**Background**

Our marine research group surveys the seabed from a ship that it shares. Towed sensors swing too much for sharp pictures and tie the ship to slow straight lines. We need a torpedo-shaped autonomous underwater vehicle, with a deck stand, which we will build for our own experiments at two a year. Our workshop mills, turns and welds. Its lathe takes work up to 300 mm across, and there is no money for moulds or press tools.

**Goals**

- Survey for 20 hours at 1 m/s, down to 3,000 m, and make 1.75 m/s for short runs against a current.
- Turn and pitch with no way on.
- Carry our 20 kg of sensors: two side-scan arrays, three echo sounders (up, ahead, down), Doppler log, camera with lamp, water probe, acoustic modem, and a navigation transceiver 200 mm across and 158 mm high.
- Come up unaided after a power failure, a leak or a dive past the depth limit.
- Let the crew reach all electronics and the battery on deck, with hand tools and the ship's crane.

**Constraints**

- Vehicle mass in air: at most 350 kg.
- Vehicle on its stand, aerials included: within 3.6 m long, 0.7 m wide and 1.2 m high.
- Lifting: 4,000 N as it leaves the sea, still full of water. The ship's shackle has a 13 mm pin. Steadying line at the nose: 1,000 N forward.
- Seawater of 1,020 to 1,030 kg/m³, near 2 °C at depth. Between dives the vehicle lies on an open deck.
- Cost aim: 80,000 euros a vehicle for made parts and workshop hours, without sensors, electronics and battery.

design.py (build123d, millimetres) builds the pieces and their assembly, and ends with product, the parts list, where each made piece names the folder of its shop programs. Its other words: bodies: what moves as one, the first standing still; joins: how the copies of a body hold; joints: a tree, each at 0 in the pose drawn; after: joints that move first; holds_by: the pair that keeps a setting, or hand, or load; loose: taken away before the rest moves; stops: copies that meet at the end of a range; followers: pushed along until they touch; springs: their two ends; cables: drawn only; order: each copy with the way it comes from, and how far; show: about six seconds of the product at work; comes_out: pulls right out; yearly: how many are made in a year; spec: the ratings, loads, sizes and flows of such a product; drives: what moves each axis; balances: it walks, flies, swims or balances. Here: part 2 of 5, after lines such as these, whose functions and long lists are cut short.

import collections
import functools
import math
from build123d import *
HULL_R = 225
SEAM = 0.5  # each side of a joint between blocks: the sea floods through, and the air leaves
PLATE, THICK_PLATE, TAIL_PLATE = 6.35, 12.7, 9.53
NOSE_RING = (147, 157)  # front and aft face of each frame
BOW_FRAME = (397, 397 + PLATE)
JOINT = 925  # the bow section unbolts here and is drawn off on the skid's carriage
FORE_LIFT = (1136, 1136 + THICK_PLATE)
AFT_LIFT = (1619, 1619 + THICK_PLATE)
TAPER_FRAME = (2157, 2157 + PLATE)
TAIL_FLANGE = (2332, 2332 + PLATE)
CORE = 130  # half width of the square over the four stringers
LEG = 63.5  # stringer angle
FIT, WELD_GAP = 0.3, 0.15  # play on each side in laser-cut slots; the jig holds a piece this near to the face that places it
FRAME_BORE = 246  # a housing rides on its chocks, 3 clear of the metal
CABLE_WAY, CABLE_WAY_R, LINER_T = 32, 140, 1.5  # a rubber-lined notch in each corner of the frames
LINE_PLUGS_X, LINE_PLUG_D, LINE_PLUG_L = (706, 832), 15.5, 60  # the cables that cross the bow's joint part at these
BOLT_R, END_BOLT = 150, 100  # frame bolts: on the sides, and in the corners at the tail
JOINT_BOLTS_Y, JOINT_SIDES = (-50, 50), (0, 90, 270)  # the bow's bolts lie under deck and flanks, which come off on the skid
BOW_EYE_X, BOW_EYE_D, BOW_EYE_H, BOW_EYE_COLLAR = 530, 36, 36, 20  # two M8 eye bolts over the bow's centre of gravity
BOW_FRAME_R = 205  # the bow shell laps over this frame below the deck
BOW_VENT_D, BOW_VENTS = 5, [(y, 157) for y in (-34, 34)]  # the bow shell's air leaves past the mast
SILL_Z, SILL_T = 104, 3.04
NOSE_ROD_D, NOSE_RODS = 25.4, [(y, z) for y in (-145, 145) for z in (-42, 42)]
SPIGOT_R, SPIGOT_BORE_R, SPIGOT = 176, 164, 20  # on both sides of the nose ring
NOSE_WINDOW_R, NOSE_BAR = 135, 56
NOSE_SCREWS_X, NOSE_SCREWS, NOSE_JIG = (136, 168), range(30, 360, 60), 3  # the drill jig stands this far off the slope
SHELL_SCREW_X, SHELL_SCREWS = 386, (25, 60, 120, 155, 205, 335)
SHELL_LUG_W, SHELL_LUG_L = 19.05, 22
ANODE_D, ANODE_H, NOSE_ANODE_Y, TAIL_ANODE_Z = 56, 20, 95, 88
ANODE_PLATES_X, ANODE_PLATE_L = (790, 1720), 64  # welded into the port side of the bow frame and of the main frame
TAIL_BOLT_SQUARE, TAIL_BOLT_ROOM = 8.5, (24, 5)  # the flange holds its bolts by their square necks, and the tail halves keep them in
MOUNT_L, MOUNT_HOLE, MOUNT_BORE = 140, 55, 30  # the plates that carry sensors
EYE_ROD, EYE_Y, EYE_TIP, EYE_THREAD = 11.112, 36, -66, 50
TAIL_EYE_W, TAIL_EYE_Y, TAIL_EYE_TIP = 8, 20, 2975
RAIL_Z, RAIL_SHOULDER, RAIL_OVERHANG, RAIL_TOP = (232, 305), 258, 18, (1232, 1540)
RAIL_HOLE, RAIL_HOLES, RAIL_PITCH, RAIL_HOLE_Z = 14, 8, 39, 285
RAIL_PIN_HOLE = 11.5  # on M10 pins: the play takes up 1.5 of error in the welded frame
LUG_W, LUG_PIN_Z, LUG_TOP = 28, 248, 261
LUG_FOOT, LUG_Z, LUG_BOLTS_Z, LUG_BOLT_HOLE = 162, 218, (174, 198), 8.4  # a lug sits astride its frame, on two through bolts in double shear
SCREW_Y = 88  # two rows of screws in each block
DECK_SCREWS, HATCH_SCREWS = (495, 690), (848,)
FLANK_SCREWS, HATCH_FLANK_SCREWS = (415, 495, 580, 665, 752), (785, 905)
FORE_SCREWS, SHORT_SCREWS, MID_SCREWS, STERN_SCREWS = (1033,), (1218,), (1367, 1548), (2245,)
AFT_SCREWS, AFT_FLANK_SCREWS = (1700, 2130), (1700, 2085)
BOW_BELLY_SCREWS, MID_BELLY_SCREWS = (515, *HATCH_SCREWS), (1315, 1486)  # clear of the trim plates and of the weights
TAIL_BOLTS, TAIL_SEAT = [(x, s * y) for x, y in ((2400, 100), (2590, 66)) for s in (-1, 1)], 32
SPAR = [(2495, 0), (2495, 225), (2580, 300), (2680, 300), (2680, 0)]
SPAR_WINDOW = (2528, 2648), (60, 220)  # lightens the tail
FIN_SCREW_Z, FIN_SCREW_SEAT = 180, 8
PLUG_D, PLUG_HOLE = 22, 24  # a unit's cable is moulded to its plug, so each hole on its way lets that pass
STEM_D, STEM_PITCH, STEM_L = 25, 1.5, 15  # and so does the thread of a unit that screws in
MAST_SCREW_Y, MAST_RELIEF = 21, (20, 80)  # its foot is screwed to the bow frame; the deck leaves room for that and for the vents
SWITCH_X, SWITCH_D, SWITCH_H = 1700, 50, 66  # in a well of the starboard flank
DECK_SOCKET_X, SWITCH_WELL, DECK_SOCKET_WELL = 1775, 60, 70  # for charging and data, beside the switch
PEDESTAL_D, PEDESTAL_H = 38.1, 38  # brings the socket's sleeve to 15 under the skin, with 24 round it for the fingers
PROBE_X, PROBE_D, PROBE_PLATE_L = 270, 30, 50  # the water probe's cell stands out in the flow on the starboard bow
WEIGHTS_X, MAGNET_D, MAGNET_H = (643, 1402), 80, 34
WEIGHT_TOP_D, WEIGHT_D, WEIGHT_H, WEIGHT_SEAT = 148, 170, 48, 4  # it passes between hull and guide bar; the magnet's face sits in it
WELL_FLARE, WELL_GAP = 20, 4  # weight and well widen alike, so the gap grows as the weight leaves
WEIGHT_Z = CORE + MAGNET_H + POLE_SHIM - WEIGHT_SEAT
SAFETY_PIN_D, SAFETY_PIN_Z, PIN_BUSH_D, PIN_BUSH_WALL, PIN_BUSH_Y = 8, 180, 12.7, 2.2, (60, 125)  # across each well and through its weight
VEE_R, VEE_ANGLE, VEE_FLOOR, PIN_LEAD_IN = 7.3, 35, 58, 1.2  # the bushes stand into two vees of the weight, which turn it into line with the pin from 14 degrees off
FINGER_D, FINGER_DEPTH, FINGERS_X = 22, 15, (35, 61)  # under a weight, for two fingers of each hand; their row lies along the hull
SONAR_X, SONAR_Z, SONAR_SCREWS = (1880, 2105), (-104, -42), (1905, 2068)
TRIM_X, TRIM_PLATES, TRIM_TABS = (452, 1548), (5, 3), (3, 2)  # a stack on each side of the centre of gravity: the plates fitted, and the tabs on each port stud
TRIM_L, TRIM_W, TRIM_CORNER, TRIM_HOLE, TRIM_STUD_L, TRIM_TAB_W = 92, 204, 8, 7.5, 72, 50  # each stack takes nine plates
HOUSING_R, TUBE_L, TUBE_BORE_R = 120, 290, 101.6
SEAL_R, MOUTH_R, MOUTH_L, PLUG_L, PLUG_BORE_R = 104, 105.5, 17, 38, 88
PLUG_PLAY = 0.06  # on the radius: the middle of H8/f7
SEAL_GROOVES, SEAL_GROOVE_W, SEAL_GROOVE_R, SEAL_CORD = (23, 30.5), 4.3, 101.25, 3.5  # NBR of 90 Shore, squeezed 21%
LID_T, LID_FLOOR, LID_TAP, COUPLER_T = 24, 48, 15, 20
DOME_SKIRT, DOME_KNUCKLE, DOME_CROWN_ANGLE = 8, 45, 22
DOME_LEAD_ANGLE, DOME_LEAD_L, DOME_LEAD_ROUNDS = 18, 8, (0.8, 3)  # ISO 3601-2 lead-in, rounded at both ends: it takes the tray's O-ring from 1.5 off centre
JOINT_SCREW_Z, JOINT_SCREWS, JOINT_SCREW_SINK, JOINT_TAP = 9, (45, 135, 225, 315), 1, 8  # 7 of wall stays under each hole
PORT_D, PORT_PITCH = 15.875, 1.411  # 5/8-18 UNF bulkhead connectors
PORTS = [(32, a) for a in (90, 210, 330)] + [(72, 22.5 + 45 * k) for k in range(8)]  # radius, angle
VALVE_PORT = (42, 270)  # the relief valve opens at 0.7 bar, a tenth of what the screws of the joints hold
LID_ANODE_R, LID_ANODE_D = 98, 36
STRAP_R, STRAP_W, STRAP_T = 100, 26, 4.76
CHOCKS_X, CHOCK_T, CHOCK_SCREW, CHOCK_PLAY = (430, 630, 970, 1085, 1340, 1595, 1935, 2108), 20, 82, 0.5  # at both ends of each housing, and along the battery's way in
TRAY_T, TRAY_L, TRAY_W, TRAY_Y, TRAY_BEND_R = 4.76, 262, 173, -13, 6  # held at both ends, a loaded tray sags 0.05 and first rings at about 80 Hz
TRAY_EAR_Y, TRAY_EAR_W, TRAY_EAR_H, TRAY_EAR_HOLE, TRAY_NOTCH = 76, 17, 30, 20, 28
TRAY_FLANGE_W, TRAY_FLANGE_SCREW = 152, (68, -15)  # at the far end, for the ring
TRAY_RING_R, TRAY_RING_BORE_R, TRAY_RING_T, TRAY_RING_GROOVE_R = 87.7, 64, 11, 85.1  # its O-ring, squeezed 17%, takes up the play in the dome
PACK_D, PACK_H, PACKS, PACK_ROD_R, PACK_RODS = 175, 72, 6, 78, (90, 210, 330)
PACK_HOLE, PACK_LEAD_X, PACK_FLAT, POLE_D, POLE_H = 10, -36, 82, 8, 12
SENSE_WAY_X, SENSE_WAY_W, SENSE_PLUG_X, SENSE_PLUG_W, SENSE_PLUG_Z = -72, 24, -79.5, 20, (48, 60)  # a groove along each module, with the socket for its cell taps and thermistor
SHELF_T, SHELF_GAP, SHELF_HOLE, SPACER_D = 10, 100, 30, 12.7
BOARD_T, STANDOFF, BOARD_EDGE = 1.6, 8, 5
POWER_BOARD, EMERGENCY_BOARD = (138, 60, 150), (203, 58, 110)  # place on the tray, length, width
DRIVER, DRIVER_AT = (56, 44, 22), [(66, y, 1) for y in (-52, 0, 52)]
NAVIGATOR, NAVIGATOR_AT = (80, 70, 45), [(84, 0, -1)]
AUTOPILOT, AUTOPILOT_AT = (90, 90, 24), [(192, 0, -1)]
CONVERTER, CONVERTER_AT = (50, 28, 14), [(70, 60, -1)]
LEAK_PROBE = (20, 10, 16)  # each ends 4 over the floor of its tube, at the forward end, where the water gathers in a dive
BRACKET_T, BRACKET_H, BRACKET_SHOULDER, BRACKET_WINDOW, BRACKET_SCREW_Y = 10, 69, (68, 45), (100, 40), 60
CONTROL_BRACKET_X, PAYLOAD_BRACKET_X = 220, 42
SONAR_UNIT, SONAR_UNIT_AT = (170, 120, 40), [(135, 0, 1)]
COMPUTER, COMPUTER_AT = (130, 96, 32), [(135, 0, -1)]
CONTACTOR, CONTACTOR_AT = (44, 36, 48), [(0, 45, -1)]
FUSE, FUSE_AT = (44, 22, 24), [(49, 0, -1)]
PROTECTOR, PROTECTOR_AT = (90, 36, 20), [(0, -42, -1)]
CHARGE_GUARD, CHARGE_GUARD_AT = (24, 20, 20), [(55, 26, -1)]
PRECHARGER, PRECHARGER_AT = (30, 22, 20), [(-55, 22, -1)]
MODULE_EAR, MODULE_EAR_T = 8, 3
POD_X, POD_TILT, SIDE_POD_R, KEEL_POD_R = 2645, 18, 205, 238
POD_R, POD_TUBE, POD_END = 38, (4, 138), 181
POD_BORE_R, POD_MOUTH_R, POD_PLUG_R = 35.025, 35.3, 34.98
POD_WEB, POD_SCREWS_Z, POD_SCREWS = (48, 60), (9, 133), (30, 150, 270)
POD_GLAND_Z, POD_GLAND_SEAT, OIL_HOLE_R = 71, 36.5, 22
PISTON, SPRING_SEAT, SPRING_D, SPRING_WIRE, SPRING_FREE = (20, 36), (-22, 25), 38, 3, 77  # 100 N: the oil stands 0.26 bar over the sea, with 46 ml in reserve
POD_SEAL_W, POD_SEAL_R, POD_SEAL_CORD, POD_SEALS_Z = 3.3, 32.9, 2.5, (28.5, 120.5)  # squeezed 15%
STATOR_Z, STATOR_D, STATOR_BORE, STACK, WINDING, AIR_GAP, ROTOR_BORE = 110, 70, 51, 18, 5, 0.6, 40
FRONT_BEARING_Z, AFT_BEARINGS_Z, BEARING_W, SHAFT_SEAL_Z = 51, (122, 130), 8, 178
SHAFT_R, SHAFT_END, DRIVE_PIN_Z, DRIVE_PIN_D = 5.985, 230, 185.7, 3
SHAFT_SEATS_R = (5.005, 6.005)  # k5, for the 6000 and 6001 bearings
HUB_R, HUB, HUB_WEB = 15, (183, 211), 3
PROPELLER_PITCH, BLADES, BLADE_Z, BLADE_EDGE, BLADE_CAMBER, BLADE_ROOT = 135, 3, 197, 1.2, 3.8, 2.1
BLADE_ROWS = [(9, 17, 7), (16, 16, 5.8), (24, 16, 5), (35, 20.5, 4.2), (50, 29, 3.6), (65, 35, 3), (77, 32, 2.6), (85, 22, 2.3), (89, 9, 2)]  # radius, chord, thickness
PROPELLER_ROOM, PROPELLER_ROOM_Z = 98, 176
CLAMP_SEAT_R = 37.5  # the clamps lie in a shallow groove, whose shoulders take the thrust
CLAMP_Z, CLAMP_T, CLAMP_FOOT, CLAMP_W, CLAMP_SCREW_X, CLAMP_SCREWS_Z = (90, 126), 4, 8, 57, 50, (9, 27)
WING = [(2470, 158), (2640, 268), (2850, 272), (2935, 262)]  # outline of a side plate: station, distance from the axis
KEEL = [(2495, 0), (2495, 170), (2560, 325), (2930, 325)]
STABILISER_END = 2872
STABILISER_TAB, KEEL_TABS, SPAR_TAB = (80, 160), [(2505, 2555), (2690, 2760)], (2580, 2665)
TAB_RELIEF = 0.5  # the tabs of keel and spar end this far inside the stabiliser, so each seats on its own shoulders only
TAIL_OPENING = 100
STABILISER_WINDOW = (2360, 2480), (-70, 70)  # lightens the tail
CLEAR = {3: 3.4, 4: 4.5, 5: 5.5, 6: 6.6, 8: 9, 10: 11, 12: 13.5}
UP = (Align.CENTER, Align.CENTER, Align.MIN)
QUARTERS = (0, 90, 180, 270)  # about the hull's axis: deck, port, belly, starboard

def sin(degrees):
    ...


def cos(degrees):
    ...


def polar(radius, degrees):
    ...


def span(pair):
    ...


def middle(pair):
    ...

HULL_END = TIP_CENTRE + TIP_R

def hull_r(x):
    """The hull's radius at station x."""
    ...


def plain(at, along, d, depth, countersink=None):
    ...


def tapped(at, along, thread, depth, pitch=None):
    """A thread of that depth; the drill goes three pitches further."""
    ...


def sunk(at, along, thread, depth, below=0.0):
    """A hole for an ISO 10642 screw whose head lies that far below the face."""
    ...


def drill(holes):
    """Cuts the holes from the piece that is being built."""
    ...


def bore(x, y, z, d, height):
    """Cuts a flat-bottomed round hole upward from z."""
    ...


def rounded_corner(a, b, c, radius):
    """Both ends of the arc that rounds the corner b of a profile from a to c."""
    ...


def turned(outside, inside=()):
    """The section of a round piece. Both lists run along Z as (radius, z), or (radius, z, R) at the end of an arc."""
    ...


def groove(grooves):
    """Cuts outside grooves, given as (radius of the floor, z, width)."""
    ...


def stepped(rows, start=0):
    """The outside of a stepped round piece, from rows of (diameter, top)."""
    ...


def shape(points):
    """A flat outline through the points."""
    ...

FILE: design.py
# ================================================================ frame: welded aluminium
# TIG-welded in a jig. Where foam lies against a seam, it is bevelled first and dressed flush; bevels and beads are not drawn
# Ring frames lie in XY here, with Y toward the deck and the front face on z = 0.
def stringer_slots(thickness, play=FIT):
    """The four stringers pass through these; thick plate needs a wider cut."""
    out, tip, back = CORE + WELD_GAP, CORE - LEG - FIT, CORE + WELD_GAP - max(PLATE + 2 * play, 0.75 * thickness)
    slot = shape([(out, out), (tip, out), (tip, back), (back, back), (back, tip), (out, tip)])
    return [Rot(0, 0, a) * slot for a in QUARTERS]


def cable_ways():
    with BuildSketch(mode=Mode.PRIVATE) as ways:
        for a in (45, 135):
            SlotCenterToCenter(2 * CABLE_WAY_R, CABLE_WAY, rotation=a)
    return ways.sketch


STRAP_BOLTS = [(-BOLT_R, 0), (BOLT_R, 0)]
JOINT_BOLTS = [Rot(0, 0, turn) * Pos(y, BOLT_R) for turn in JOINT_SIDES for y in JOINT_BOLTS_Y]


def frame_face(radius, thickness=PLATE, bolts=STRAP_BOLTS):
    with BuildSketch(mode=Mode.PRIVATE) as face:
        Circle(radius)
        Circle(FRAME_BORE / 2, mode=Mode.SUBTRACT)
        add([cable_ways(), *stringer_slots(thickness)], mode=Mode.SUBTRACT)
        with Locations(*bolts):
            Circle(CLEAR[10] / 2, mode=Mode.SUBTRACT)
    return face.sketch


def make_ring_frame():
    with BuildPart() as frame:
        extrude(frame_face(HULL_R, bolts=JOINT_BOLTS), PLATE)
    return frame.part


def make_taper_frame():
    with BuildPart() as frame:
        extrude(frame_face(round(hull_r(middle(TAPER_FRAME)), 1)), PLATE)
    return frame.part


LIFT_FRAME_HOLES = [plain((0, z, THICK_PLATE), (0, 0, -1), LUG_BOLT_HOLE, THICK_PLATE + 1) for z in LUG_BOLTS_Z]


def make_lifting_frame():
    with BuildPart() as frame:
        with BuildSketch():
            add(frame_face(HULL_R, THICK_PLATE))
            with Locations((0, LUG_Z)):  # a notch for the lug
                Rectangle(LUG_W + 2, LUG_W, align=(Align.CENTER, Align.MIN), mode=Mode.SUBTRACT)
        extrude(amount=THICK_PLATE)
        drill(LIFT_FRAME_HOLES)
    return frame.part


MAST_HOLES = [tapped((y, BOLT_R, PLATE), (0, 0, -1), 5, PLATE + 2) for y in (-MAST_SCREW_Y, MAST_SCREW_Y)]


def make_bow_frame():
    with BuildPart() as frame:
        with BuildSketch():
            Circle(HULL_R)
            with Locations((0, SILL_Z)):
                Rectangle(2 * HULL_R, HULL_R, align=(Align.CENTER, Align.MIN), mode=Mode.INTERSECT)
            Circle(BOW_FRAME_R - 1, mode=Mode.SUBTRACT)
            add(frame_face(BOW_FRAME_R))
            with Locations((0, BOLT_R)):  # for the mast's plug
                Circle(PLUG_HOLE / 2, mode=Mode.SUBTRACT)
            with Locations(*BOW_VENTS):
                Circle(BOW_VENT_D / 2, mode=Mode.SUBTRACT)
            with Locations(*NOSE_RODS):
                Circle(NOSE_ROD_D / 2 + WELD_GAP, mode=Mode.SUBTRACT)
        extrude(amount=PLATE)
        drill(MAST_HOLES)
    return frame.part


def make_deck_beam():
    with BuildPart() as beam:
        with BuildSketch():
            Circle(HULL_R)
            with Locations((0, SILL_Z + SILL_T)):
                Rectangle(2 * HULL_R, HULL_R, align=(Align.CENTER, Align.MIN), mode=Mode.INTERSECT)
            Rectangle(2 * (CORE + FIT), 2 * CORE, mode=Mode.SUBTRACT)
        extrude(amount=PLATE)
    return beam.part


END_BOLTS = [(x, y) for x in (-END_BOLT, END_BOLT) for y in (-END_BOLT, END_BOLT)]


def make_end_frame():
    """It lies between the stringers' ends and takes the tail flange's bolts."""
    with BuildPart() as frame:
        with BuildSketch():
            Rectangle(2 * (CORE - SEAM), 2 * (CORE - SEAM))
            Circle(FRAME_BORE / 2, mode=Mode.SUBTRACT)
            add(stringer_slots(PLATE, WELD_GAP), mode=Mode.SUBTRACT)
            with Locations(*END_BOLTS):
                Circle(CLEAR[8] / 2, mode=Mode.SUBTRACT)
        extrude(amount=PLATE)
    return frame.part


BOW_STRINGER, MAIN_STRINGER = (BOW_FRAME[0], JOINT), (JOINT, TAIL_FLANGE[0])


def stringer_holes(run):
    """Both legs are tapped alike, so that one stringer serves in every corner."""
    screws = sorted({*DECK_SCREWS, *HATCH_SCREWS, *FLANK_SCREWS, *HATCH_FLANK_SCREWS, *FORE_SCREWS, *SHORT_SCREWS, *MID_SCREWS,
                     *AFT_SCREWS, *AFT_FLANK_SCREWS, *SONAR_SCREWS, *STERN_SCREWS, *BOW_BELLY_SCREWS, *MID_BELLY_SCREWS, *TRIM_X})
    row, inside = CORE - SCREW_Y, lambda stations: [x - run[0] for x in stations if run[0] < x < run[1]]
    threads = [(x, 6) for x in inside(screws)] + [(x, 8) for x in inside([BOW_EYE_X])]
    return ([tapped((x, row, 0), (0, 0, 1), d, PLATE + 3) for x, d in threads] + [tapped((x, 0, row), (0, 1, 0), d, PLATE + 3) for x, d in threads]
            + [sunk((x, CORE - CHOCK_SCREW, 0), (0, 0, 1), d, PLATE + 1, 0.2) for d, stations in ((5, CHOCKS_X), (6, LINE_PLUGS_X)) for x in inside(stations)])


def angle_section(leg, wall):
    return shape([(0, 0), (leg, 0), (leg, wall), (wall, wall), (wall, leg), (0, leg)])


def stringer(run):
    with BuildPart() as bar:
        extrude(Plane.YZ * angle_section(LEG, PLATE), span(run))
        drill(stringer_holes(run))
    return bar.part


def make_bow_stringer():
    return stringer(BOW_STRINGER)


def make_main_stringer():
    return stringer(MAIN_STRINGER)


def make_deck_sill():
    with BuildPart() as sill:
        Box(JOINT - PLATE - BOW_FRAME[1], round(math.sqrt(HULL_R ** 2 - (SILL_Z + SILL_T / 2) ** 2) - CORE, 1), SILL_T, align=Align.MIN)
    return sill.part


MOUNT_HOLES = [tapped((x, y, PLATE), (0, 0, -1), 5, PLATE + 2) for x in (-MOUNT_HOLE, 0, MOUNT_HOLE) for y in (-MOUNT_HOLE, MOUNT_HOLE)]


def make_mount_plate():
    with BuildPart() as plate:
        Box(MOUNT_L, 2 * (CORE - LEG - WELD_GAP), PLATE, align=UP)
        bore(0, 0, 0, MOUNT_BORE, PLATE)  # for a sensor's plug
        drill(MOUNT_HOLES)
    return plate.part


ANODE_PLATE_HOLES = [sunk((0, 0, PLATE), (0, 0, -1), 8, PLATE + 1)]


def make_anode_plate():
    """Its inner face is left bare, so that the anode on it guards the whole weldment and the screws in its threads."""
    with BuildPart() as plate:
        Box(ANODE_PLATE_L, 2 * (CORE - LEG - WELD_GAP), PLATE, align=UP)
        drill(ANODE_PLATE_HOLES)
    return plate.part


SWITCH_PLATE_X = middle((SWITCH_X, DECK_SOCKET_X))
SWITCH_PLATE_HOLES = [tapped((SWITCH_X - SWITCH_PLATE_X, y, PLATE), (0, 0, -1), 5, PLATE + 2) for y in (-MOUNT_HOLE, MOUNT_HOLE)]


def make_switch_plate():
    with BuildPart() as plate:
        Box(MOUNT_L, 2 * (CORE - LEG - WELD_GAP), PLATE, align=UP)
        for x in (SWITCH_X, DECK_SOCKET_X):
            bore(x - SWITCH_PLATE_X, 0, 0, MOUNT_BORE, PLATE)
        drill(SWITCH_PLATE_HOLES)
    return plate.part


PEDESTAL_HOLES = [tapped((0, 0, PEDESTAL_H), (0, 0, -1), STEM_D, STEM_L + 3, STEM_PITCH) | {"depth": PEDESTAL_H + 1}]


def make_socket_pedestal():
    with BuildPart() as pedestal:
        Cylinder(PEDESTAL_D / 2, PEDESTAL_H, align=UP)
        drill(PEDESTAL_HOLES)
    return pedestal.part


PROBE_PLATE_HOLES = [tapped((0, 0, PLATE), (0, 0, -1), STEM_D, PLATE + 3, STEM_PITCH)]
PROBE_SEAT = NOSE_RODS[-1][0] + PLATE / 2


def make_probe_plate():
    """It lies between the two starboard nose rods."""
    with BuildPart() as plate:
        Box(PROBE_PLATE_L, 2 * (NOSE_RODS[-1][1] - WELD_GAP) - NOSE_ROD_D, PLATE, align=UP)
        drill(PROBE_PLATE_HOLES)
    return plate.part


SHELL_LUG_HOLES = [tapped((SHELL_SCREW_X - BOW_FRAME[0], 0, PLATE), (0, 0, -1), 6, PLATE + 2)]


def make_shell_lug():
    with BuildPart() as lug:
        Box(SHELL_LUG_L, SHELL_LUG_W, PLATE, align=(Align.MAX, Align.CENTER, Align.MIN))
        drill(SHELL_LUG_HOLES)
    return lug.part


def trim_blank(width):
    with BuildPart() as plate:
        with BuildSketch():
            with Locations((0, (TRIM_W - width) / 2)):
                RectangleRounded(TRIM_L, width, TRIM_CORNER)
            with GridLocations(0, 2 * SCREW_Y, 1, 2):
                Circle(TRIM_HOLE / 2, mode=Mode.SUBTRACT)
        extrude(amount=PLATE)
    return plate.part


def make_trim_plate():
    return trim_blank(TRIM_W)


def make_trim_tab():
    """A quarter of a plate, on one stud: for the last step of the trim, and against heel."""
    return trim_blank(TRIM_TAB_W)


NOSE_ROD_L = BOW_FRAME[1] - NOSE_RING[1]
NOSE_ROD_HOLES = [tapped((0, 0, 0), (0, 0, 1), 8, 20)]


def make_nose_rod():
    with BuildPart() as rod:
        Cylinder(NOSE_ROD_D / 2, NOSE_ROD_L, align=UP)
        drill(NOSE_ROD_HOLES)
    return rod.part


NOSE_RING_R = round(hull_r(middle(NOSE_RING)), 1)
NOSE_RING_BOLTS = [plain((*at, span(NOSE_RING)), (0, 0, -1), CLEAR[8], span(NOSE_RING) + 1) for at in NOSE_RODS] + [
    plain((x, 0, span(NOSE_RING)), (0, 0, -1), CLEAR[12], span(NOSE_RING) + 1) for x in (-EYE_Y, EYE_Y)] + [
    sunk((x, 0, 0), (0, 0, 1), 8, span(NOSE_RING) + 1) for x in (-NOSE_ANODE_Y, NOSE_ANODE_Y)]
NOSE_RING_TAPS = [tapped((*polar(SPIGOT_R, a), x - NOSE_RING[0]), (*polar(-1, a), 0), 5, SPIGOT_R - SPIGOT_BORE_R + 1.6) for x in NOSE_SCREWS_X for a in range(30, 360, 60)]


def make_nose_ring():
    web = span(NOSE_RING)
    with BuildPart() as ring:
        revolve(turned(stepped([(2 * SPIGOT_R, 0), (2 * NOSE_RING_R, web), (2 * SPIGOT_R, web + SPIGOT)], -SPIGOT)), Axis.Z)
        for z in (-SPIGOT, web):
            bore(0, 0, z, 2 * SPIGOT_BORE_R, SPIGOT)
        chamfer([edge for k in (0, -1) for edge in ring.edges().group_by(Axis.Z)[k] if edge.radius > SPIGOT_R - 1], 1)
        with BuildSketch() as windows:  # the bar between them carries the nose eye
            Circle(NOSE_WINDOW_R)
            Rectangle(3 * NOSE_WINDOW_R, NOSE_BAR, mode=Mode.SUBTRACT)
            fillet(windows.vertices(), 12)
        extrude(amount=web, mode=Mode.SUBTRACT)
        drill(NOSE_RING_BOLTS + NOSE_RING_TAPS)
    return ring.part


def hoop(rod, half_width, length):
    """A rod bent to a U: its ends stand on z = 0, and the bend's middle is at that length."""
    with BuildPart(mode=Mode.PRIVATE) as bent:
        with BuildLine(Plane.XZ) as path:
            Line((-half_width, 0), (-half_width, length - half_width))
            ThreePointArc((-half_width, length - half_width), (0, length), (half_width, length - half_width))
            Line((half_width, length - half_width), (half_width, 0))
        with BuildSketch():
            with Locations((-half_width, 0)):
                Circle(rod / 2)
        sweep(path=path.line)
    return bent.part


EYE_END = NOSE_RING[1] + 18
EYE_L = round(EYE_END - EYE_TIP - EYE_ROD / 2)


def make_nose_eye():
    with BuildPart() as eye:
        add(hoop(EYE_ROD, EYE_Y, EYE_L))
        with Locations((-EYE_Y, 0), (EYE_Y, 0)):  # rolled M12 threads
            Cylinder(6, EYE_THREAD, align=UP)
    return eye.part


LUGS_X = (middle(FORE_LIFT), middle(AFT_LIFT))


def make_lifting_rail():
    """A sling is shackled to the holes that hang the vehicle level. X runs from the front pin, Y up from the hull's axis."""
    end, top = span(LUGS_X) + RAIL_OVERHANG, [x - LUGS_X[0] for x in RAIL_TOP]
    with BuildPart() as rail:
        with BuildSketch() as outline:
            add(shape([(-RAIL_OVERHANG, RAIL_Z[0]), (end, RAIL_Z[0]), (end, RAIL_SHOULDER), (top[1], RAIL_Z[1]), (top[0], RAIL_Z[1]), (-RAIL_OVERHANG, RAIL_SHOULDER)]))
            fillet(outline.vertices(), 10)
            with Locations((0, LUG_PIN_Z), (span(LUGS_X), LUG_PIN_Z)):
                Circle(RAIL_PIN_HOLE / 2, mode=Mode.SUBTRACT)
            with Locations((middle(top), RAIL_HOLE_Z)):
                with GridLocations(RAIL_PITCH, 0, RAIL_HOLES, 1):
                    Circle(RAIL_HOLE / 2, mode=Mode.SUBTRACT)
        extrude(amount=THICK_PLATE)
    return rail.part


LUG_RAIL_GAP, LUG_FRAME_GAP = THICK_PLATE + 0.5, THICK_PLATE + 0.6  # for plate as rolled; the bolts act as pins, and their lock nuts are only run up snug
LUG_HOLES = [plain((0, -LUG_W / 2, LUG_PIN_Z), (0, 1, 0), 10.2, LUG_W + 1)] + [plain((-LUG_W / 2, 0, z), (1, 0, 0), LUG_BOLT_HOLE, LUG_W + 1) for z in LUG_BOLTS_Z]


def make_rail_lug():
    """Two forks at right angles, for the rail and for a lifting frame: no thread carries the lift. Z runs up from the hull's axis."""
    with BuildPart() as lug:
        with Locations((0, 0, LUG_FOOT)):
            Box(LUG_W, LUG_W, LUG_TOP - LUG_FOOT, align=UP)
        with Locations((0, 0, RAIL_Z[0] - 1)):
            Box(LUG_W, LUG_RAIL_GAP, LUG_TOP, align=UP, mode=Mode.SUBTRACT)
        with BuildSketch(Plane.XZ):
            SlotCenterPoint((0, LUG_FOOT), (0, LUG_Z), LUG_FRAME_GAP)
        extrude(amount=LUG_W, both=True, mode=Mode.SUBTRACT)
        drill(LUG_HOLES)
    return lug.part


# ---------------------------------------------------------------- tail plates: X from the flange's aft face, Y out from the hull's axis
def pod_point(pod_r, along, across):
    """A point of a tail plate, given along the pod's axis and outboard across it."""
    return POD_X - TAIL_FLANGE[1] + along * cos(POD_TILT) + across * sin(POD_TILT), pod_r - along * sin(POD_TILT) + across * cos(POD_TILT)


def pod_room(pod_r):
    """What a plate leaves open: round the pod, its gland and its propeller."""
    with BuildSketch(mode=Mode.PRIVATE) as room:
        with Locations(Location(pod_point(pod_r, 0, 0), -POD_TILT)):
            with Locations((PROPELLER_ROOM_Z / 2 + 20, 0)):
                SlotCenterToCenter(PROPELLER_ROOM_Z + 40, 2 * POD_R + 1)
            with Locations((POD_GLAND_Z - 4, -POD_R)):
                RectangleRounded(34, 110, 8)
            with Locations((PROPELLER_ROOM_Z + 150, 0)):
                RectangleRounded(300, 2 * PROPELLER_ROOM, 8)
    return room.sketch


def clamp_holes(pod_r):
    return [pod_point(pod_r, CLAMP_Z[0] + z, x) for z in CLAMP_SCREWS_Z for x in (-CLAMP_SCREW_X, CLAMP_SCREW_X)]


def from_flange(points):
    return [(x - TAIL_FLANGE[1], y) for x, y in points]


def tab(stations, ys):
    return shape(from_flange([(stations[0], ys[0]), (stations[1], ys[0]), (stations[1], ys[1]), (stations[0], ys[1])]))


STABILISER_HOLES = [plain((x, side * y, TAIL_PLATE), (0, 0, -1), CLEAR[5], TAIL_PLATE + 1) for x, y in clamp_holes(SIDE_POD_R) for side in (-1, 1)] + [
    plain((x, y, TAIL_PLATE), (0, 0, -1), CLEAR[6], TAIL_PLATE + 1) for x, y in from_flange(TAIL_BOLTS)]
KEEL_HOLES = [plain((x, y, TAIL_PLATE), (0, 0, -1), CLEAR[5], TAIL_PLATE + 1) for x, y in clamp_holes(KEEL_POD_R)]
SPAR_HOLES = [tapped((SPAR[0][0] - TAIL_FLANGE[1], FIN_SCREW_Z, TAIL_PLATE / 2), (1, 0, 0), 5, 12)]


def make_stabiliser():
    root = [(x, round(hull_r(x) - 1.5)) for x in (TAIL_FLANGE[1], middle((TAIL_FLANGE[1], WING[0][0])))]
    horn = pod_point(SIDE_POD_R, PROPELLER_ROOM_Z + 10, PROPELLER_ROOM - 1)
    with BuildPart() as plate:
        with BuildSketch() as outline:
            add(shape([(0, 0), *from_flange(root + WING), horn, *from_flange([(STABILISER_END, 40), (STABILISER_END, 0)])]))
            fillet(outline.vertices().filter_by_position(Axis.Y, WING[0][1] + 1, WING[-1][1] + 20).sort_by(Axis.X)[-1], 3)
            add(tab((TAIL_FLANGE[0], TAIL_FLANGE[1] + 1), STABILISER_TAB))
            add(pod_room(SIDE_POD_R), mode=Mode.SUBTRACT)
            mirror(about=Plane.XZ)
            end, tip, outside = STABILISER_END - TAIL_FLANGE[1], TAIL_EYE_TIP - TAIL_FLANGE[1], 2 * TAIL_EYE_Y + TAIL_EYE_W
            with Locations((end, 0)):  # the tail eye, for a steadying line, is cut in one with the plate
                SlotOverall(2 * (tip - end), outside)
            with Locations(((end + tip - TAIL_EYE_W) / 2, 0)):
                SlotOverall(tip - end - TAIL_EYE_W, outside - 2 * TAIL_EYE_W, mode=Mode.SUBTRACT)
            with Locations((middle(STABILISER_WINDOW[0]) - TAIL_FLANGE[1], 0)):
                RectangleRounded(*map(span, STABILISER_WINDOW), 20, mode=Mode.SUBTRACT)
            for a, b in (*KEEL_TABS, SPAR_TAB):
                add(tab((a - FIT, b + FIT), (-TAIL_PLATE / 2 - FIT, TAIL_PLATE / 2 + FIT)), mode=Mode.SUBTRACT)
        extrude(amount=TAIL_PLATE)
        drill(STABILISER_HOLES)
    return plate.part


def make_keel_plate():
    root = TAIL_PLATE / 2
    horn = pod_point(KEEL_POD_R, PROPELLER_ROOM_Z + 10, PROPELLER_ROOM - 1)
    with BuildPart() as plate:
        with BuildSketch() as outline:
            add(shape([*from_flange([(KEEL[0][0], root), *KEEL[1:]]), horn, *from_flange([(HULL_END - 60, 70), (HULL_END - 20, root)])]))
            fillet(outline.vertices().group_by(Axis.Y)[-1], 5)
            for stations in KEEL_TABS:
                add(tab(stations, (TAB_RELIEF - root, root + 1)))
            add(pod_room(KEEL_POD_R), mode=Mode.SUBTRACT)
        extrude(amount=TAIL_PLATE)
        drill(KEEL_HOLES)
    return plate.part


def make_fin_spar():
    root = TAIL_PLATE / 2
    with BuildPart() as spar:
        with BuildSketch():
            add(shape(from_flange([(x, max(z, root)) for x, z in SPAR])))
            add(tab(SPAR_TAB, (TAB_RELIEF - root, root + 1)))
            with Locations((middle(SPAR_WINDOW[0]) - TAIL_FLANGE[1], middle(SPAR_WINDOW[1]))):
                RectangleRounded(*map(span, SPAR_WINDOW), 20, mode=Mode.SUBTRACT)
        extrude(amount=TAIL_PLATE)
        drill(SPAR_HOLES)
    return spar.part


TAIL_FLANGE_HOLES = [sunk((0, y, PLATE), (0, 0, -1), 8, PLATE + 1) for y in (-TAIL_ANODE_Z, TAIL_ANODE_Z)]


def make_tail_flange():
    with BuildPart() as flange:
        with BuildSketch():
            Circle(round(hull_r(middle(TAIL_FLANGE)), 1))
            Circle(TAIL_OPENING / 2, mode=Mode.SUBTRACT)
            with Locations(*END_BOLTS):
                Rectangle(TAIL_BOLT_SQUARE, TAIL_BOLT_SQUARE, mode=Mode.SUBTRACT)
            with GridLocations(2 * middle(STABILISER_TAB), 0, 2, 1):
                Rectangle(span(STABILISER_TAB) + 2 * FIT, TAIL_PLATE + 2 * FIT, mode=Mode.SUBTRACT)
        extrude(amount=PLATE)
        drill(TAIL_FLANGE_HOLES)
    return flange.part


# ================================================================ pressure housings
def plug_outside(shoulder, way):
    """The stepped plug that enters a tube, listed along Z; way is the side of the shoulder that it stands on."""
    rows = [(MOUTH_R - PLUG_PLAY, 0), (MOUTH_R - PLUG_PLAY, MOUTH_L - 1), (SEAL_R - PLUG_PLAY, MOUTH_L + 0.5), (SEAL_R - PLUG_PLAY, PLUG_L - 1), (SEAL_R - 0.6, PLUG_L)]
    return [(r, shoulder + way * z) for r, z in rows][::way]


def plug_grooves(shoulder, way):
    return [(SEAL_GROOVE_R, shoulder + way * (z + SEAL_GROOVE_W / 2) - SEAL_GROOVE_W / 2, SEAL_GROOVE_W) for z in SEAL_GROOVES]


def plug_holes(shoulder, way):
    return [tapped((*polar(MOUTH_R - PLUG_PLAY, a), shoulder + way * JOINT_SCREW_Z), (*polar(-1, a), 0), 5, JOINT_TAP) for a in JOINT_SCREWS]


TUBE_MOUTH = [(MOUTH_R + 0.8, 0), (MOUTH_R, 0.8), (MOUTH_R, MOUTH_L), (SEAL_R, MOUTH_L + 4), (SEAL_R, PLUG_L + 1), (TUBE_BORE_R, PLUG_L + 3.4)]
TUBE_OUTSIDE = [(HOUSING_R - 0.5, 0), (HOUSING_R, 0.5), (HOUSING_R, TUBE_L - 0.5), (HOUSING_R - 0.5, TUBE_L)]
TUBE_INSIDE = TUBE_MOUTH + [(r, TUBE_L - z) for r, z in TUBE_MOUTH[::-1]]
TUBE_HOLES = [sunk((*polar(HOUSING_R, a), z), (*polar(-1, a), 0), 5, HOUSING_R - MOUTH_R + 1, JOINT_SCREW_SINK) for z in (JOINT_SCREW_Z, TUBE_L - JOINT_SCREW_Z) for a in JOINT_SCREWS]


def make_housing_tube():
    with BuildPart() as tube:
        revolve(turned(TUBE_OUTSIDE, TUBE_INSIDE), Axis.Z)
        drill(TUBE_HOLES)
    return tube.part


LID_OUTSIDE = [(HOUSING_R - 3, 0), (HOUSING_R, 5), (HOUSING_R, LID_T), *plug_outside(LID_T, 1)]  # the bevel leads it on to the chocks
LID_INSIDE = [(0, 0), (0, LID_FLOOR), (PLUG_BORE_R - 2, LID_FLOOR), (PLUG_BORE_R, LID_FLOOR + 2, 2), (PLUG_BORE_R, LID_T + PLUG_L)]
TRAY_SCREWS = [(x, TRAY_Y + TRAY_EAR_HOLE) for x in (-TRAY_EAR_Y, TRAY_EAR_Y)]


def lid_face_holes(ports):
    """Ports for the connectors and the relief valve, the M10 x 1 gauge port, and the threads for the straps and the anode."""
    through = {"depth": LID_FLOOR + 1}
    return ([tapped((*polar(*port), 0), (0, 0, 1), PORT_D, 18, PORT_PITCH) | through for port in [*ports, VALVE_PORT]] + [tapped((0, 0, 0), (0, 0, 1), 10, 12, 1) | through]
            + [tapped((*at, 0), (0, 0, 1), 8, 14) for at in ((-STRAP_R, 0), (STRAP_R, 0), (0, -LID_ANODE_R))])


def lid_floor_holes(places):
    return [tapped((*at, LID_FLOOR), (0, 0, -1), 6, LID_TAP) for at in places]


ELECTRONICS_LID = (lid_face_holes(PORTS), lid_floor_holes(TRAY_SCREWS))
BATTERY_LID = (lid_face_holes(PORTS[:3]), lid_floor_holes([polar(PACK_ROD_R, a) for a in PACK_RODS]))


def lid(face_holes, floor_holes):
    with BuildPart() as cap:
        revolve(turned([(0, 0), *LID_OUTSIDE], LID_INSIDE), Axis.Z)
        groove(plug_grooves(LID_T, 1))
        drill(face_holes + floor_holes + plug_holes(LID_T, 1))
    return cap.part


def make_electronics_lid():
    return lid(*ELECTRONICS_LID)


def make_battery_lid():
    return lid(*BATTERY_LID)


DOME_CROWN_R = DOME_KNUCKLE + (HOUSING_R - DOME_KNUCKLE) / sin(DOME_CROWN_ANGLE)
DOME_KNEE = (DOME_CROWN_R * sin(DOME_CROWN_ANGLE), DOME_SKIRT + DOME_KNUCKLE * cos(DOME_CROWN_ANGLE))
DOME_H = DOME_KNEE[1] + DOME_CROWN_R * (1 - cos(DOME_CROWN_ANGLE))
DOME_OUTSIDE = [*plug_outside(0, -1), (HOUSING_R, 0), (HOUSING_R, DOME_SKIRT), (*DOME_KNEE, DOME_KNUCKLE), (0, DOME_H, DOME_CROWN_R)]

DOME_MOUTH = [(SEAL_R, -PLUG_L), (PLUG_BORE_R + DOME_LEAD_L * sin(DOME_LEAD_ANGLE) / cos(DOME_LEAD_ANGLE), -PLUG_L), (PLUG_BORE_R, DOME_LEAD_L - PLUG_L), (PLUG_BORE_R, 12)]
DOME_INSIDE = [*rounded_corner(*DOME_MOUTH[:3], DOME_LEAD_ROUNDS[0]), *rounded_corner(*DOME_MOUTH[1:], DOME_LEAD_ROUNDS[1]), DOME_MOUTH[-1],
               (72, 33, 22), (20, 45), (0, 45), (0, DOME_H)]


def make_housing_dome():
    with BuildPart() as dome:
        revolve(turned(DOME_OUTSIDE, DOME_INSIDE), Axis.Z)
        groove(plug_grooves(0, -1))
        drill(plug_holes(0, -1))
    return dome.part


COUPLER_OUTSIDE = [*plug_outside(0, -1), (HOUSING_R, 0), (HOUSING_R, COUPLER_T), *plug_outside(COUPLER_T, 1)]
COUPLER_INSIDE = [(PLUG_BORE_R + 1.5, -PLUG_L), (PLUG_BORE_R, 1.5 - PLUG_L), (PLUG_BORE_R, COUPLER_T + PLUG_L - 1.5), (PLUG_BORE_R + 1.5, COUPLER_T + PLUG_L)]


def make_tube_coupler():
    with BuildPart() as coupler:
        revolve(turned(COUPLER_OUTSIDE, COUPLER_INSIDE), Axis.Z)
        groove(plug_grooves(0, -1) + plug_grooves(COUPLER_T, 1))
        drill(plug_holes(0, -1) + plug_holes(COUPLER_T, 1))
    return coupler.part


def make_housing_strap():
    with BuildPart() as strap:
        with BuildSketch():
            SlotCenterPoint(((BOLT_R - STRAP_R) / 2, 0), (0, 0), STRAP_W)
            Circle(CLEAR[8] / 2, mode=Mode.SUBTRACT)
            with Locations((BOLT_R - STRAP_R, 0)):
                Circle(CLEAR[10] / 2, mode=Mode.SUBTRACT)
        extrude(amount=STRAP_T)
    return strap.part


CHOCK_HOLES = [tapped((CHOCK_SCREW, CORE - PLATE, CHOCK_T / 2), (0, -1, 0), 5, 16)]


def make_housing_chock():
    """It lies in a stringer's corner and carries a housing; the cables pass through its notch."""
    tip, back = CORE - LEG + 2, CORE - PLATE
    with BuildPart() as chock:
        with BuildSketch():
            add(shape([(tip, tip), (back, tip), (back, back), (tip, back)]))
            Circle(HOUSING_R + CHOCK_PLAY, mode=Mode.SUBTRACT)
            add(cable_ways(), mode=Mode.SUBTRACT)
        extrude(amount=CHOCK_T)
        drill(CHOCK_HOLES)
    return chock.part


def module_screws(size, places):
    """(x, y, side) of the two screws of each module."""
    return [(x + way * (size[0] + MODULE_EAR) / 2, y, side) for x, y, side in places for way in (-1, 1)]


def board_screws(board):
    x, length, width = board
    return [(x + a * (length / 2 - BOARD_EDGE), b * (width / 2 - BOARD_EDGE), 1) for a in (-1, 1) for b in (-1, 0, 1)]


CONTROL_MODULES = [("Motor driver", DRIVER, DRIVER_AT), ("Inertial unit", NAVIGATOR, NAVIGATOR_AT), ("Autopilot", AUTOPILOT, AUTOPILOT_AT),
                   ("Converter", CONVERTER, CONVERTER_AT)]
SHELF_MODULES = [("Main contactor", CONTACTOR, CONTACTOR_AT), ("Main fuse", FUSE, FUSE_AT), ("Battery protector", PROTECTOR, PROTECTOR_AT),
                 ("Charge guard", CHARGE_GUARD, CHARGE_GUARD_AT), ("Precharger", PRECHARGER, PRECHARGER_AT)]
CONTROL_SCREWS = [screw for _, size, places in CONTROL_MODULES for screw in module_screws(size, places)]
PAYLOAD_SCREWS = module_screws(SONAR_UNIT, SONAR_UNIT_AT) + module_screws(COMPUTER, COMPUTER_AT)
SHELF_SCREWS = [screw for _, size, places in SHELF_MODULES for screw in module_screws(size, places)]
BOARD_SCREWS = board_screws(POWER_BOARD) + board_screws(EMERGENCY_BOARD)


def thread_holes(screws, thickness):
    return [tapped((x, y, thickness), (0, 0, -1), 3, thickness + 1) for x, y, _ in screws]


def bracket_screws(x):
    return [plain((x, y, TRAY_T), (0, 0, -1), CLEAR[3], TRAY_T + 1) for y in (-BRACKET_SCREW_Y, BRACKET_SCREW_Y)]


CONTROL_TRAY_HOLES = thread_holes(CONTROL_SCREWS + BOARD_SCREWS, TRAY_T) + bracket_screws(CONTROL_BRACKET_X)
PAYLOAD_TRAY_HOLES = thread_holes(PAYLOAD_SCREWS, TRAY_T) + bracket_screws(PAYLOAD_BRACKET_X)
TRAY_END_HOLES = [plain((TRAY_T, y, TRAY_EAR_HOLE), (-1, 0, 0), CLEAR[6], TRAY_T + 1) for y in (-TRAY_EAR_Y, TRAY_EAR_Y)] + [
    tapped((TRAY_L, side * TRAY_FLANGE_SCREW[0], TRAY_FLANGE_SCREW[1]), (-1, 0, 0), 5, TRAY_T + 2) for side in (-1, 1)]


def tray_outline(ear_end, flange_end):
    """The tray from above; its two ears reach to ear_end, and its flange to flange_end."""
    inner, outer, shoulder = TRAY_EAR_Y - TRAY_EAR_W / 2, TRAY_EAR_Y + TRAY_EAR_W / 2 - 2, TRAY_L - TRAY_BEND_R - 2 * TRAY_T
    half = [(TRAY_NOTCH, inner), (ear_end, inner), (ear_end, outer), (TRAY_NOTCH, outer), (TRAY_NOTCH + 10, TRAY_W / 2),
            (shoulder - 10, TRAY_W / 2), (shoulder, TRAY_FLANGE_W / 2), (flange_end, TRAY_FLANGE_W / 2)]
    return shape(half + [(x, -y) for x, y in half[::-1]])


def tray(holes):
    """Two ears are screwed to the lid; the far end is bent down as far, and carries the ring that rides in the dome."""
    back, foot = TRAY_L - TRAY_T, TRAY_T - TRAY_EAR_H
    with BuildPart() as sheet:
        with BuildSketch(Plane.XZ) as section:
            add(shape([(0, 0), (back, 0), (back, foot), (TRAY_L, foot), (TRAY_L, TRAY_T), (TRAY_T, TRAY_T), (TRAY_T, TRAY_EAR_H), (0, TRAY_EAR_H)]))
            for corners, radius in (([(TRAY_T, TRAY_T), (back, 0)], TRAY_BEND_R), ([(0, 0), (TRAY_L, TRAY_T)], TRAY_BEND_R + TRAY_T)):
                fillet([section.vertices().sort_by_distance((*corner, 0))[0] for corner in corners], radius)
        extrude(amount=TRAY_W, both=True)
        extrude(tray_outline(0, TRAY_L), TRAY_EAR_H, both=True, mode=Mode.INTERSECT)
        drill(holes + TRAY_END_HOLES)
    return sheet.part


def make_control_tray():
    return tray(CONTROL_TRAY_HOLES)


def make_payload_tray():
    return tray(PAYLOAD_TRAY_HOLES)


TRAY_RING_OUTSIDE = [(TRAY_RING_R, 0), (TRAY_RING_R, TRAY_RING_T - 2), (TRAY_RING_R - 2, TRAY_RING_T)]  # the bevel finds the dome's mouth
TRAY_RING_INSIDE = [(TRAY_RING_BORE_R, 0), (TRAY_RING_BORE_R, TRAY_RING_T)]
TRAY_RING_GROOVES = [(TRAY_RING_GROOVE_R, 3, SEAL_GROOVE_W)]
TRAY_RING_HOLES = [plain((side * TRAY_FLANGE_SCREW[0], TRAY_Y + TRAY_FLANGE_SCREW[1], TRAY_RING_T), (0, 0, -1), CLEAR[5], TRAY_RING_T + 1) for side in (-1, 1)]


def make_tray_ring():
    """It carries a tray's far end in the dome's bore, every way across, and slides there as the housing shortens at depth."""
    with BuildPart() as ring:
        revolve(turned(TRAY_RING_OUTSIDE, TRAY_RING_INSIDE), Axis.Z)
        groove(TRAY_RING_GROOVES)
        drill(TRAY_RING_HOLES)
    return ring.part


PROBE_EARS = [x for x, _, _ in module_screws(LEAK_PROBE, [(0, 0, 1)])]
BRACKET_HOLES = [tapped((x, 0, BRACKET_T / 2), (0, 1, 0), 3, 8) for x in (-BRACKET_SCREW_Y, BRACKET_SCREW_Y)] + [
    tapped((x, BRACKET_H, BRACKET_T / 2), (0, -1, 0), 3, 8) for x in PROBE_EARS]


def make_probe_bracket():
    """It hangs under a tray, astride what is there, and holds a leak probe down in the bilge. Y runs down from the tray."""
    side = [(BRACKET_SHOULDER[0], 0), BRACKET_SHOULDER, (LEAK_PROBE[0], BRACKET_H)]
    with BuildPart() as bracket:
        with BuildSketch():
            add(shape(side + [(-x, y) for x, y in side[::-1]]))
            RectangleRounded(BRACKET_WINDOW[0], 2 * BRACKET_WINDOW[1], 5, mode=Mode.SUBTRACT)
        extrude(amount=BRACKET_T)
        drill(BRACKET_HOLES)
    return bracket.part


SHELF_HOLES = thread_holes(SHELF_SCREWS, SHELF_T) + [plain((*polar(PACK_ROD_R, a), SHELF_T), (0, 0, -1), CLEAR[6], SHELF_T + 1) for a in PACK_RODS]


def sense_way(height):
    with Locations((SENSE_WAY_X, 0, 0)):
        Box(PACK_D / 2, SENSE_WAY_W, height, align=(Align.MAX, Align.CENTER, Align.MIN), mode=Mode.SUBTRACT)


def make_battery_shelf():
    with BuildPart() as shelf:
        Cylinder(PACK_D / 2, SHELF_T, align=UP)
        sense_way(SHELF_T)
        bore(0, 0, 0, SHELF_HOLE, SHELF_T)
        bore(PACK_LEAD_X, 0, 0, PACK_HOLE, SHELF_T)
        drill(SHELF_HOLES)
    return shelf.part


def make_battery_spacer():
    with BuildPart() as spacer:
        Cylinder(SPACER_D / 2, SHELF_GAP, align=UP)
        bore(0, 0, 0, SPACER_D - 6, SHELF_GAP)
    return spacer.part


def circuit_board(board):
    with BuildPart() as laminate:
        with BuildSketch():
            Rectangle(*board[1:])
            with Locations(*((x - board[0], y) for x, y, _ in board_screws(board))):
                Circle(1.6, mode=Mode.SUBTRACT)
        extrude(amount=BOARD_T)
    return laminate.part


def make_power_board():
    return circuit_board(POWER_BOARD)


def make_emergency_board():
    return circuit_board(EMERGENCY_BOARD)


WEIGHT_CONE = (WEIGHT_D - WEIGHT_TOP_D) / 2 * cos(WELL_FLARE) / sin(WELL_FLARE)
WEIGHT_OUTSIDE = [(WEIGHT_TOP_D / 2, 0), (WEIGHT_D / 2, WEIGHT_CONE), (WEIGHT_D / 2, WEIGHT_H - 1), (WEIGHT_D / 2 - 1, WEIGHT_H)]
WEIGHT_INSIDE = [(MAGNET_D / 2 + 2.5, 0), (MAGNET_D / 2 + 0.5, WEIGHT_SEAT), (0, WEIGHT_SEAT), (0, WEIGHT_H)]
WEIGHT_PIN_Z = SAFETY_PIN_Z - WEIGHT_Z
WEIGHT_HOLES = [plain((0, side * VEE_FLOOR, WEIGHT_PIN_Z), (0, -side, 0), SAFETY_PIN_D + 2, VEE_FLOOR + 3) for side in (-1, 1)]
FINGERS = [(side * x, 0) for x in FINGERS_X for side in (-1, 1)]


def weight_vee():
    """Seen along the pin, with Y down the weight: it opens toward the magnet, so that the weight falls freely off the bushes."""
    over = 2 * VEE_R
    root = (VEE_R * cos(VEE_ANGLE), WEIGHT_PIN_Z + VEE_R * sin(VEE_ANGLE))
    mouth = (root[0] + (root[1] + over) * sin(VEE_ANGLE) / cos(VEE_ANGLE), -over)
    with BuildSketch(mode=Mode.PRIVATE) as vee:
        with BuildLine():
            Polyline(root, mouth, (-mouth[0], mouth[1]), (-root[0], root[1]))
            ThreePointArc((-root[0], root[1]), (0, WEIGHT_PIN_Z + VEE_R), root)
        make_face()
    return vee.sketch


def make_drop_weight():
    with BuildPart() as weight:
        revolve(turned([*WEIGHT_OUTSIDE, (0, WEIGHT_H)], WEIGHT_INSIDE), Axis.Z)
        for side in (-1, 1):
            extrude(Plane.XZ.offset(side * VEE_FLOOR) * weight_vee(), WEIGHT_D / 2, dir=(0, -side, 0), mode=Mode.SUBTRACT)
        for x, y in FINGERS:
            bore(x, y, WEIGHT_H - FINGER_DEPTH, FINGER_D, FINGER_DEPTH)
        drill(WEIGHT_HOLES)
        chamfer([edge for edge in weight.edges().filter_by(GeomType.CIRCLE) if abs(edge.radius - WEIGHT_HOLES[0]["d"] / 2) < 0.01], PIN_LEAD_IN)
    return weight.part


# ================================================================ thrusters: Z runs aft along the pod, X outboard
def pod_screw_holes(z):
    return [tapped((*polar(POD_MOUTH_R - 0.05, a), z), (*polar(-1, a), 0), 3, 6.5) for a in POD_SCREWS]


POD_NOSE_OUTSIDE = [(3, -math.sqrt(POD_R ** 2 - 9)), (POD_R, 0, POD_R), (POD_R, POD_TUBE[0]), (POD_MOUTH_R - 0.05, POD_TUBE[0]), (POD_MOUTH_R - 0.05, 13.5), (POD_MOUTH_R - 0.55, 14)]
POD_NOSE_INSIDE = [POD_NOSE_OUTSIDE[0], (3, SPRING_SEAT[0]), (SPRING_D / 2 + 1, SPRING_SEAT[0]), (SPRING_D / 2 + 1, 14)]  # the sea reaches the piston through the hole


def make_pod_nose():
    with BuildPart() as nose:
        revolve(turned(POD_NOSE_OUTSIDE, POD_NOSE_INSIDE), Axis.Z)
        drill(pod_screw_holes(POD_SCREWS_Z[0]))
    return nose.part


POD_TUBE_OUTSIDE = [(POD_R, POD_TUBE[0]), (POD_R, POD_TUBE[1])]
POD_TUBE_INSIDE = [
    (POD_MOUTH_R + 0.5, POD_TUBE[0]), (POD_MOUTH_R, POD_TUBE[0] + 0.5), (POD_MOUTH_R, 15), (POD_BORE_R, 16), (POD_BORE_R, POD_WEB[0]),  # the piston's bore
    (10.5, POD_WEB[0]), (10.5, FRONT_BEARING_Z - 0.1), (13.005, FRONT_BEARING_Z - 0.1), (13.005, POD_WEB[1] - 0.5), (13.5, POD_WEB[1]),  # seat of the 6000 bearing
    (32.3, POD_WEB[1]), (32.3, 84), (34, 85.7), (34, STATOR_Z - STACK), (POD_BORE_R, STATOR_Z - STACK),  # room for the leads; the stator's shoulder
    (POD_BORE_R, 127), (POD_MOUTH_R, 128), (POD_MOUTH_R, POD_TUBE[1] - 0.5), (POD_MOUTH_R + 0.5, POD_TUBE[1])]
POD_TUBE_GROOVES = [(CLAMP_SEAT_R, CLAMP_Z[0] - 0.1, span(CLAMP_Z) + 0.2)]
POD_GLAND_HOLE = tapped((-POD_GLAND_SEAT, 0, POD_GLAND_Z), (1, 0, 0), 12, 7, 1)
POD_TUBE_HOLES = [sunk((*polar(POD_R, a), z), (*polar(-1, a), 0), 3, 3.5, 0.1) for z in POD_SCREWS_Z for a in POD_SCREWS] + [
    plain((*polar(OIL_HOLE_R, a), POD_WEB[0]), (0, 0, 1), 6, span(POD_WEB) + 1) for a in (90, 270)]


def make_pod_tube():
    with BuildPart() as tube:
        revolve(turned(POD_TUBE_OUTSIDE, POD_TUBE_INSIDE), Axis.Z)
        groove(POD_TUBE_GROOVES)
        with Locations(Plane((-POD_GLAND_SEAT, 0, POD_GLAND_Z), z_dir=(-1, 0, 0))):  # spot face for the gland
            Cylinder(10, 5, align=UP, mode=Mode.SUBTRACT)
        drill([POD_GLAND_HOLE, *POD_TUBE_HOLES])
    return tube.part


PISTON_OUTSIDE = [(POD_PLUG_R - 0.6, PISTON[0]), (POD_PLUG_R - 0.05, PISTON[0] + 1), (POD_PLUG_R - 0.05, PISTON[1] - 1), (POD_PLUG_R - 0.6, PISTON[1])]
PISTON_INSIDE = [(SPRING_D / 2 + 1, PISTON[0]), (SPRING_D / 2 + 1, SPRING_SEAT[1]), (2.5, SPRING_SEAT[1]), (2.5, PISTON[1])]  # M5 for the oil filler screw
PISTON_GROOVES, POD_TAIL_GROOVES = ([(POD_SEAL_R, z, POD_SEAL_W)] for z in POD_SEALS_Z)


def make_oil_piston():
    with BuildPart() as piston:
        revolve(turned(PISTON_OUTSIDE, PISTON_INSIDE), Axis.Z)
        groove(PISTON_GROOVES)
    return piston.part


def make_piston_spring():
    with BuildPart() as spring:
        Cylinder(SPRING_D / 2, span(SPRING_SEAT), align=UP)
        bore(0, 0, 0, SPRING_D - 2 * SPRING_WIRE, span(SPRING_SEAT))
    return spring.part


POD_TAIL_OUTSIDE = [(POD_PLUG_R - 0.5, 118), (POD_PLUG_R, 119), (POD_PLUG_R, 128.5), (POD_MOUTH_R - 0.05, 129), (POD_MOUTH_R - 0.05, POD_TUBE[1]),
                    (POD_R, POD_TUBE[1]), (POD_R, POD_TUBE[1] + 2), (HUB_R + 1, POD_END, 90)]
POD_TAIL_INSIDE = [(14.5, 118), (14.005, 118.5), (14.005, AFT_BEARINGS_Z[1] + BEARING_W + 0.1), (11.6, AFT_BEARINGS_Z[1] + BEARING_W + 0.1),  # seat of two 6001 bearings
                   (11.6, SHAFT_SEAL_Z - 10), (11, SHAFT_SEAL_Z - 8), (11, SHAFT_SEAL_Z), (7, SHAFT_SEAL_Z), (7, POD_END)]  # seat of the shaft seal


def make_pod_tail():
    with BuildPart() as tail:
        revolve(turned(POD_TAIL_OUTSIDE, POD_TAIL_INSIDE), Axis.Z)
        groove(POD_TAIL_GROOVES)
        drill(pod_screw_holes(POD_SCREWS_Z[1]))
    return tail.part


ROTOR_Z, SHAFT_STEP = (STATOR_Z - STACK - 2, STATOR_Z + 2), HUB[1] - HUB_WEB  # the nut draws the hub on to the step
SHAFT_OUTSIDE = [
    (4.5, FRONT_BEARING_Z), (SHAFT_SEATS_R[0], FRONT_BEARING_Z + 0.5), (SHAFT_SEATS_R[0], FRONT_BEARING_Z + BEARING_W), (6.5, FRONT_BEARING_Z + BEARING_W), (6.5, 70), (10, 74), (10, ROTOR_Z[0] - 4),
    (22, ROTOR_Z[0] - 4), (22, ROTOR_Z[0]), (ROTOR_BORE / 2 - 0.02, ROTOR_Z[0]), (ROTOR_BORE / 2 - 0.02, ROTOR_Z[1] - 0.5), (ROTOR_BORE / 2 - 0.52, ROTOR_Z[1]),
    (7.5, ROTOR_Z[1]), (7.5, AFT_BEARINGS_Z[0]), (SHAFT_SEATS_R[1], AFT_BEARINGS_Z[0]), (SHAFT_SEATS_R[1], AFT_BEARINGS_Z[1] + BEARING_W), (SHAFT_R, AFT_BEARINGS_Z[1] + BEARING_W + 1),
    (SHAFT_R, SHAFT_STEP - 2), (5.1, SHAFT_STEP), (4, SHAFT_STEP), (4, SHAFT_END - 0.8), (3.2, SHAFT_END)]
SHAFT_GROOVES = [(3.1, SHAFT_STEP, 2.65)]  # run-out of the M8 thread
SHAFT_HOLES = [plain((0, SHAFT_R, DRIVE_PIN_Z), (0, -1, 0), DRIVE_PIN_D, 2 * SHAFT_R + 1)]


def make_thruster_shaft():
    with BuildPart() as shaft:
        revolve(turned(SHAFT_OUTSIDE), Axis.Z)
        revolve(turned(*([(r, z), (r, z + width)] for floor, z, width in SHAFT_GROOVES for r in (floor + 1, floor))), Axis.Z, mode=Mode.SUBTRACT)
        drill(SHAFT_HOLES)
    return shaft.part


@functools.cache
def blade():
    """One right-handed blade along X, of constant pitch, with a lens-shaped section and blunt edges."""
    with BuildPart(mode=Mode.PRIVATE) as body:
        for radius, chord, thick in BLADE_ROWS:
            angle, edge = math.degrees(math.atan2(PROPELLER_PITCH, 2 * math.pi * max(radius, HUB_R + 5))), max(thick - BLADE_CAMBER, BLADE_EDGE) / 2
            with BuildSketch(Plane.YZ.offset(radius) * Location((0, BLADE_Z), angle)):
                with BuildLine():
                    for side in (1, -1):
                        ThreePointArc((side * chord / 2, side * edge), (0, side * thick / 2), (-side * chord / 2, side * edge))
                        Line((-side * chord / 2, side * edge), (-side * chord / 2, -side * edge))
                make_face()
        loft()
    return body.part


PIN_SLOT = (DRIVE_PIN_D + 0.2, 24, 4.5)  # width, length, depth: the pin drives the hub, and is clear of the floor


def propeller_blank():
    with BuildPart(mode=Mode.PRIVATE) as screw:
        revolve(turned(stepped([(2 * HUB_R, HUB[1])], HUB[0])), Axis.Z)
        with PolarLocations(0, BLADES):
            add(blade())
        wall = screw.faces().filter_by(GeomType.CYLINDER)
        fillet([edge for edge in wall.edges() if edge.geom_type != GeomType.LINE and HUB[0] + 1 < (edge @ 0.5).Z < HUB[1] - 1], BLADE_ROOT)
    return screw.part


def make_right_propeller():
    with BuildPart() as screw:
        add(propeller_blank())
        bore(0, 0, HUB[0], 12, span(HUB) - HUB_WEB)
        bore(0, 0, HUB[0], 8.4, span(HUB))
        with BuildSketch(Plane.XY.offset(HUB[0])):  # the drive pin lies in this slot
            SlotOverall(PIN_SLOT[1] + 2, PIN_SLOT[0], rotation=90)
        extrude(amount=PIN_SLOT[2], mode=Mode.SUBTRACT)
    return screw.part


def make_left_propeller():
    with BuildPart() as screw:
        add(mirror(make_right_propeller(), Plane.XZ, mode=Mode.PRIVATE))
    return screw.part


CLAMP_GAP = TAIL_PLATE / 2
CLAMP_HOLES = [plain((CLAMP_SCREW_X, CLAMP_GAP + CLAMP_FOOT, z), (0, -1, 0), CLEAR[5], CLAMP_FOOT + 1) for z in CLAMP_SCREWS_Z] + [
    tapped((-CLAMP_SCREW_X, CLAMP_GAP + CLAMP_FOOT, z), (0, -1, 0), 5, CLAMP_FOOT + 2) for z in CLAMP_SCREWS_Z]
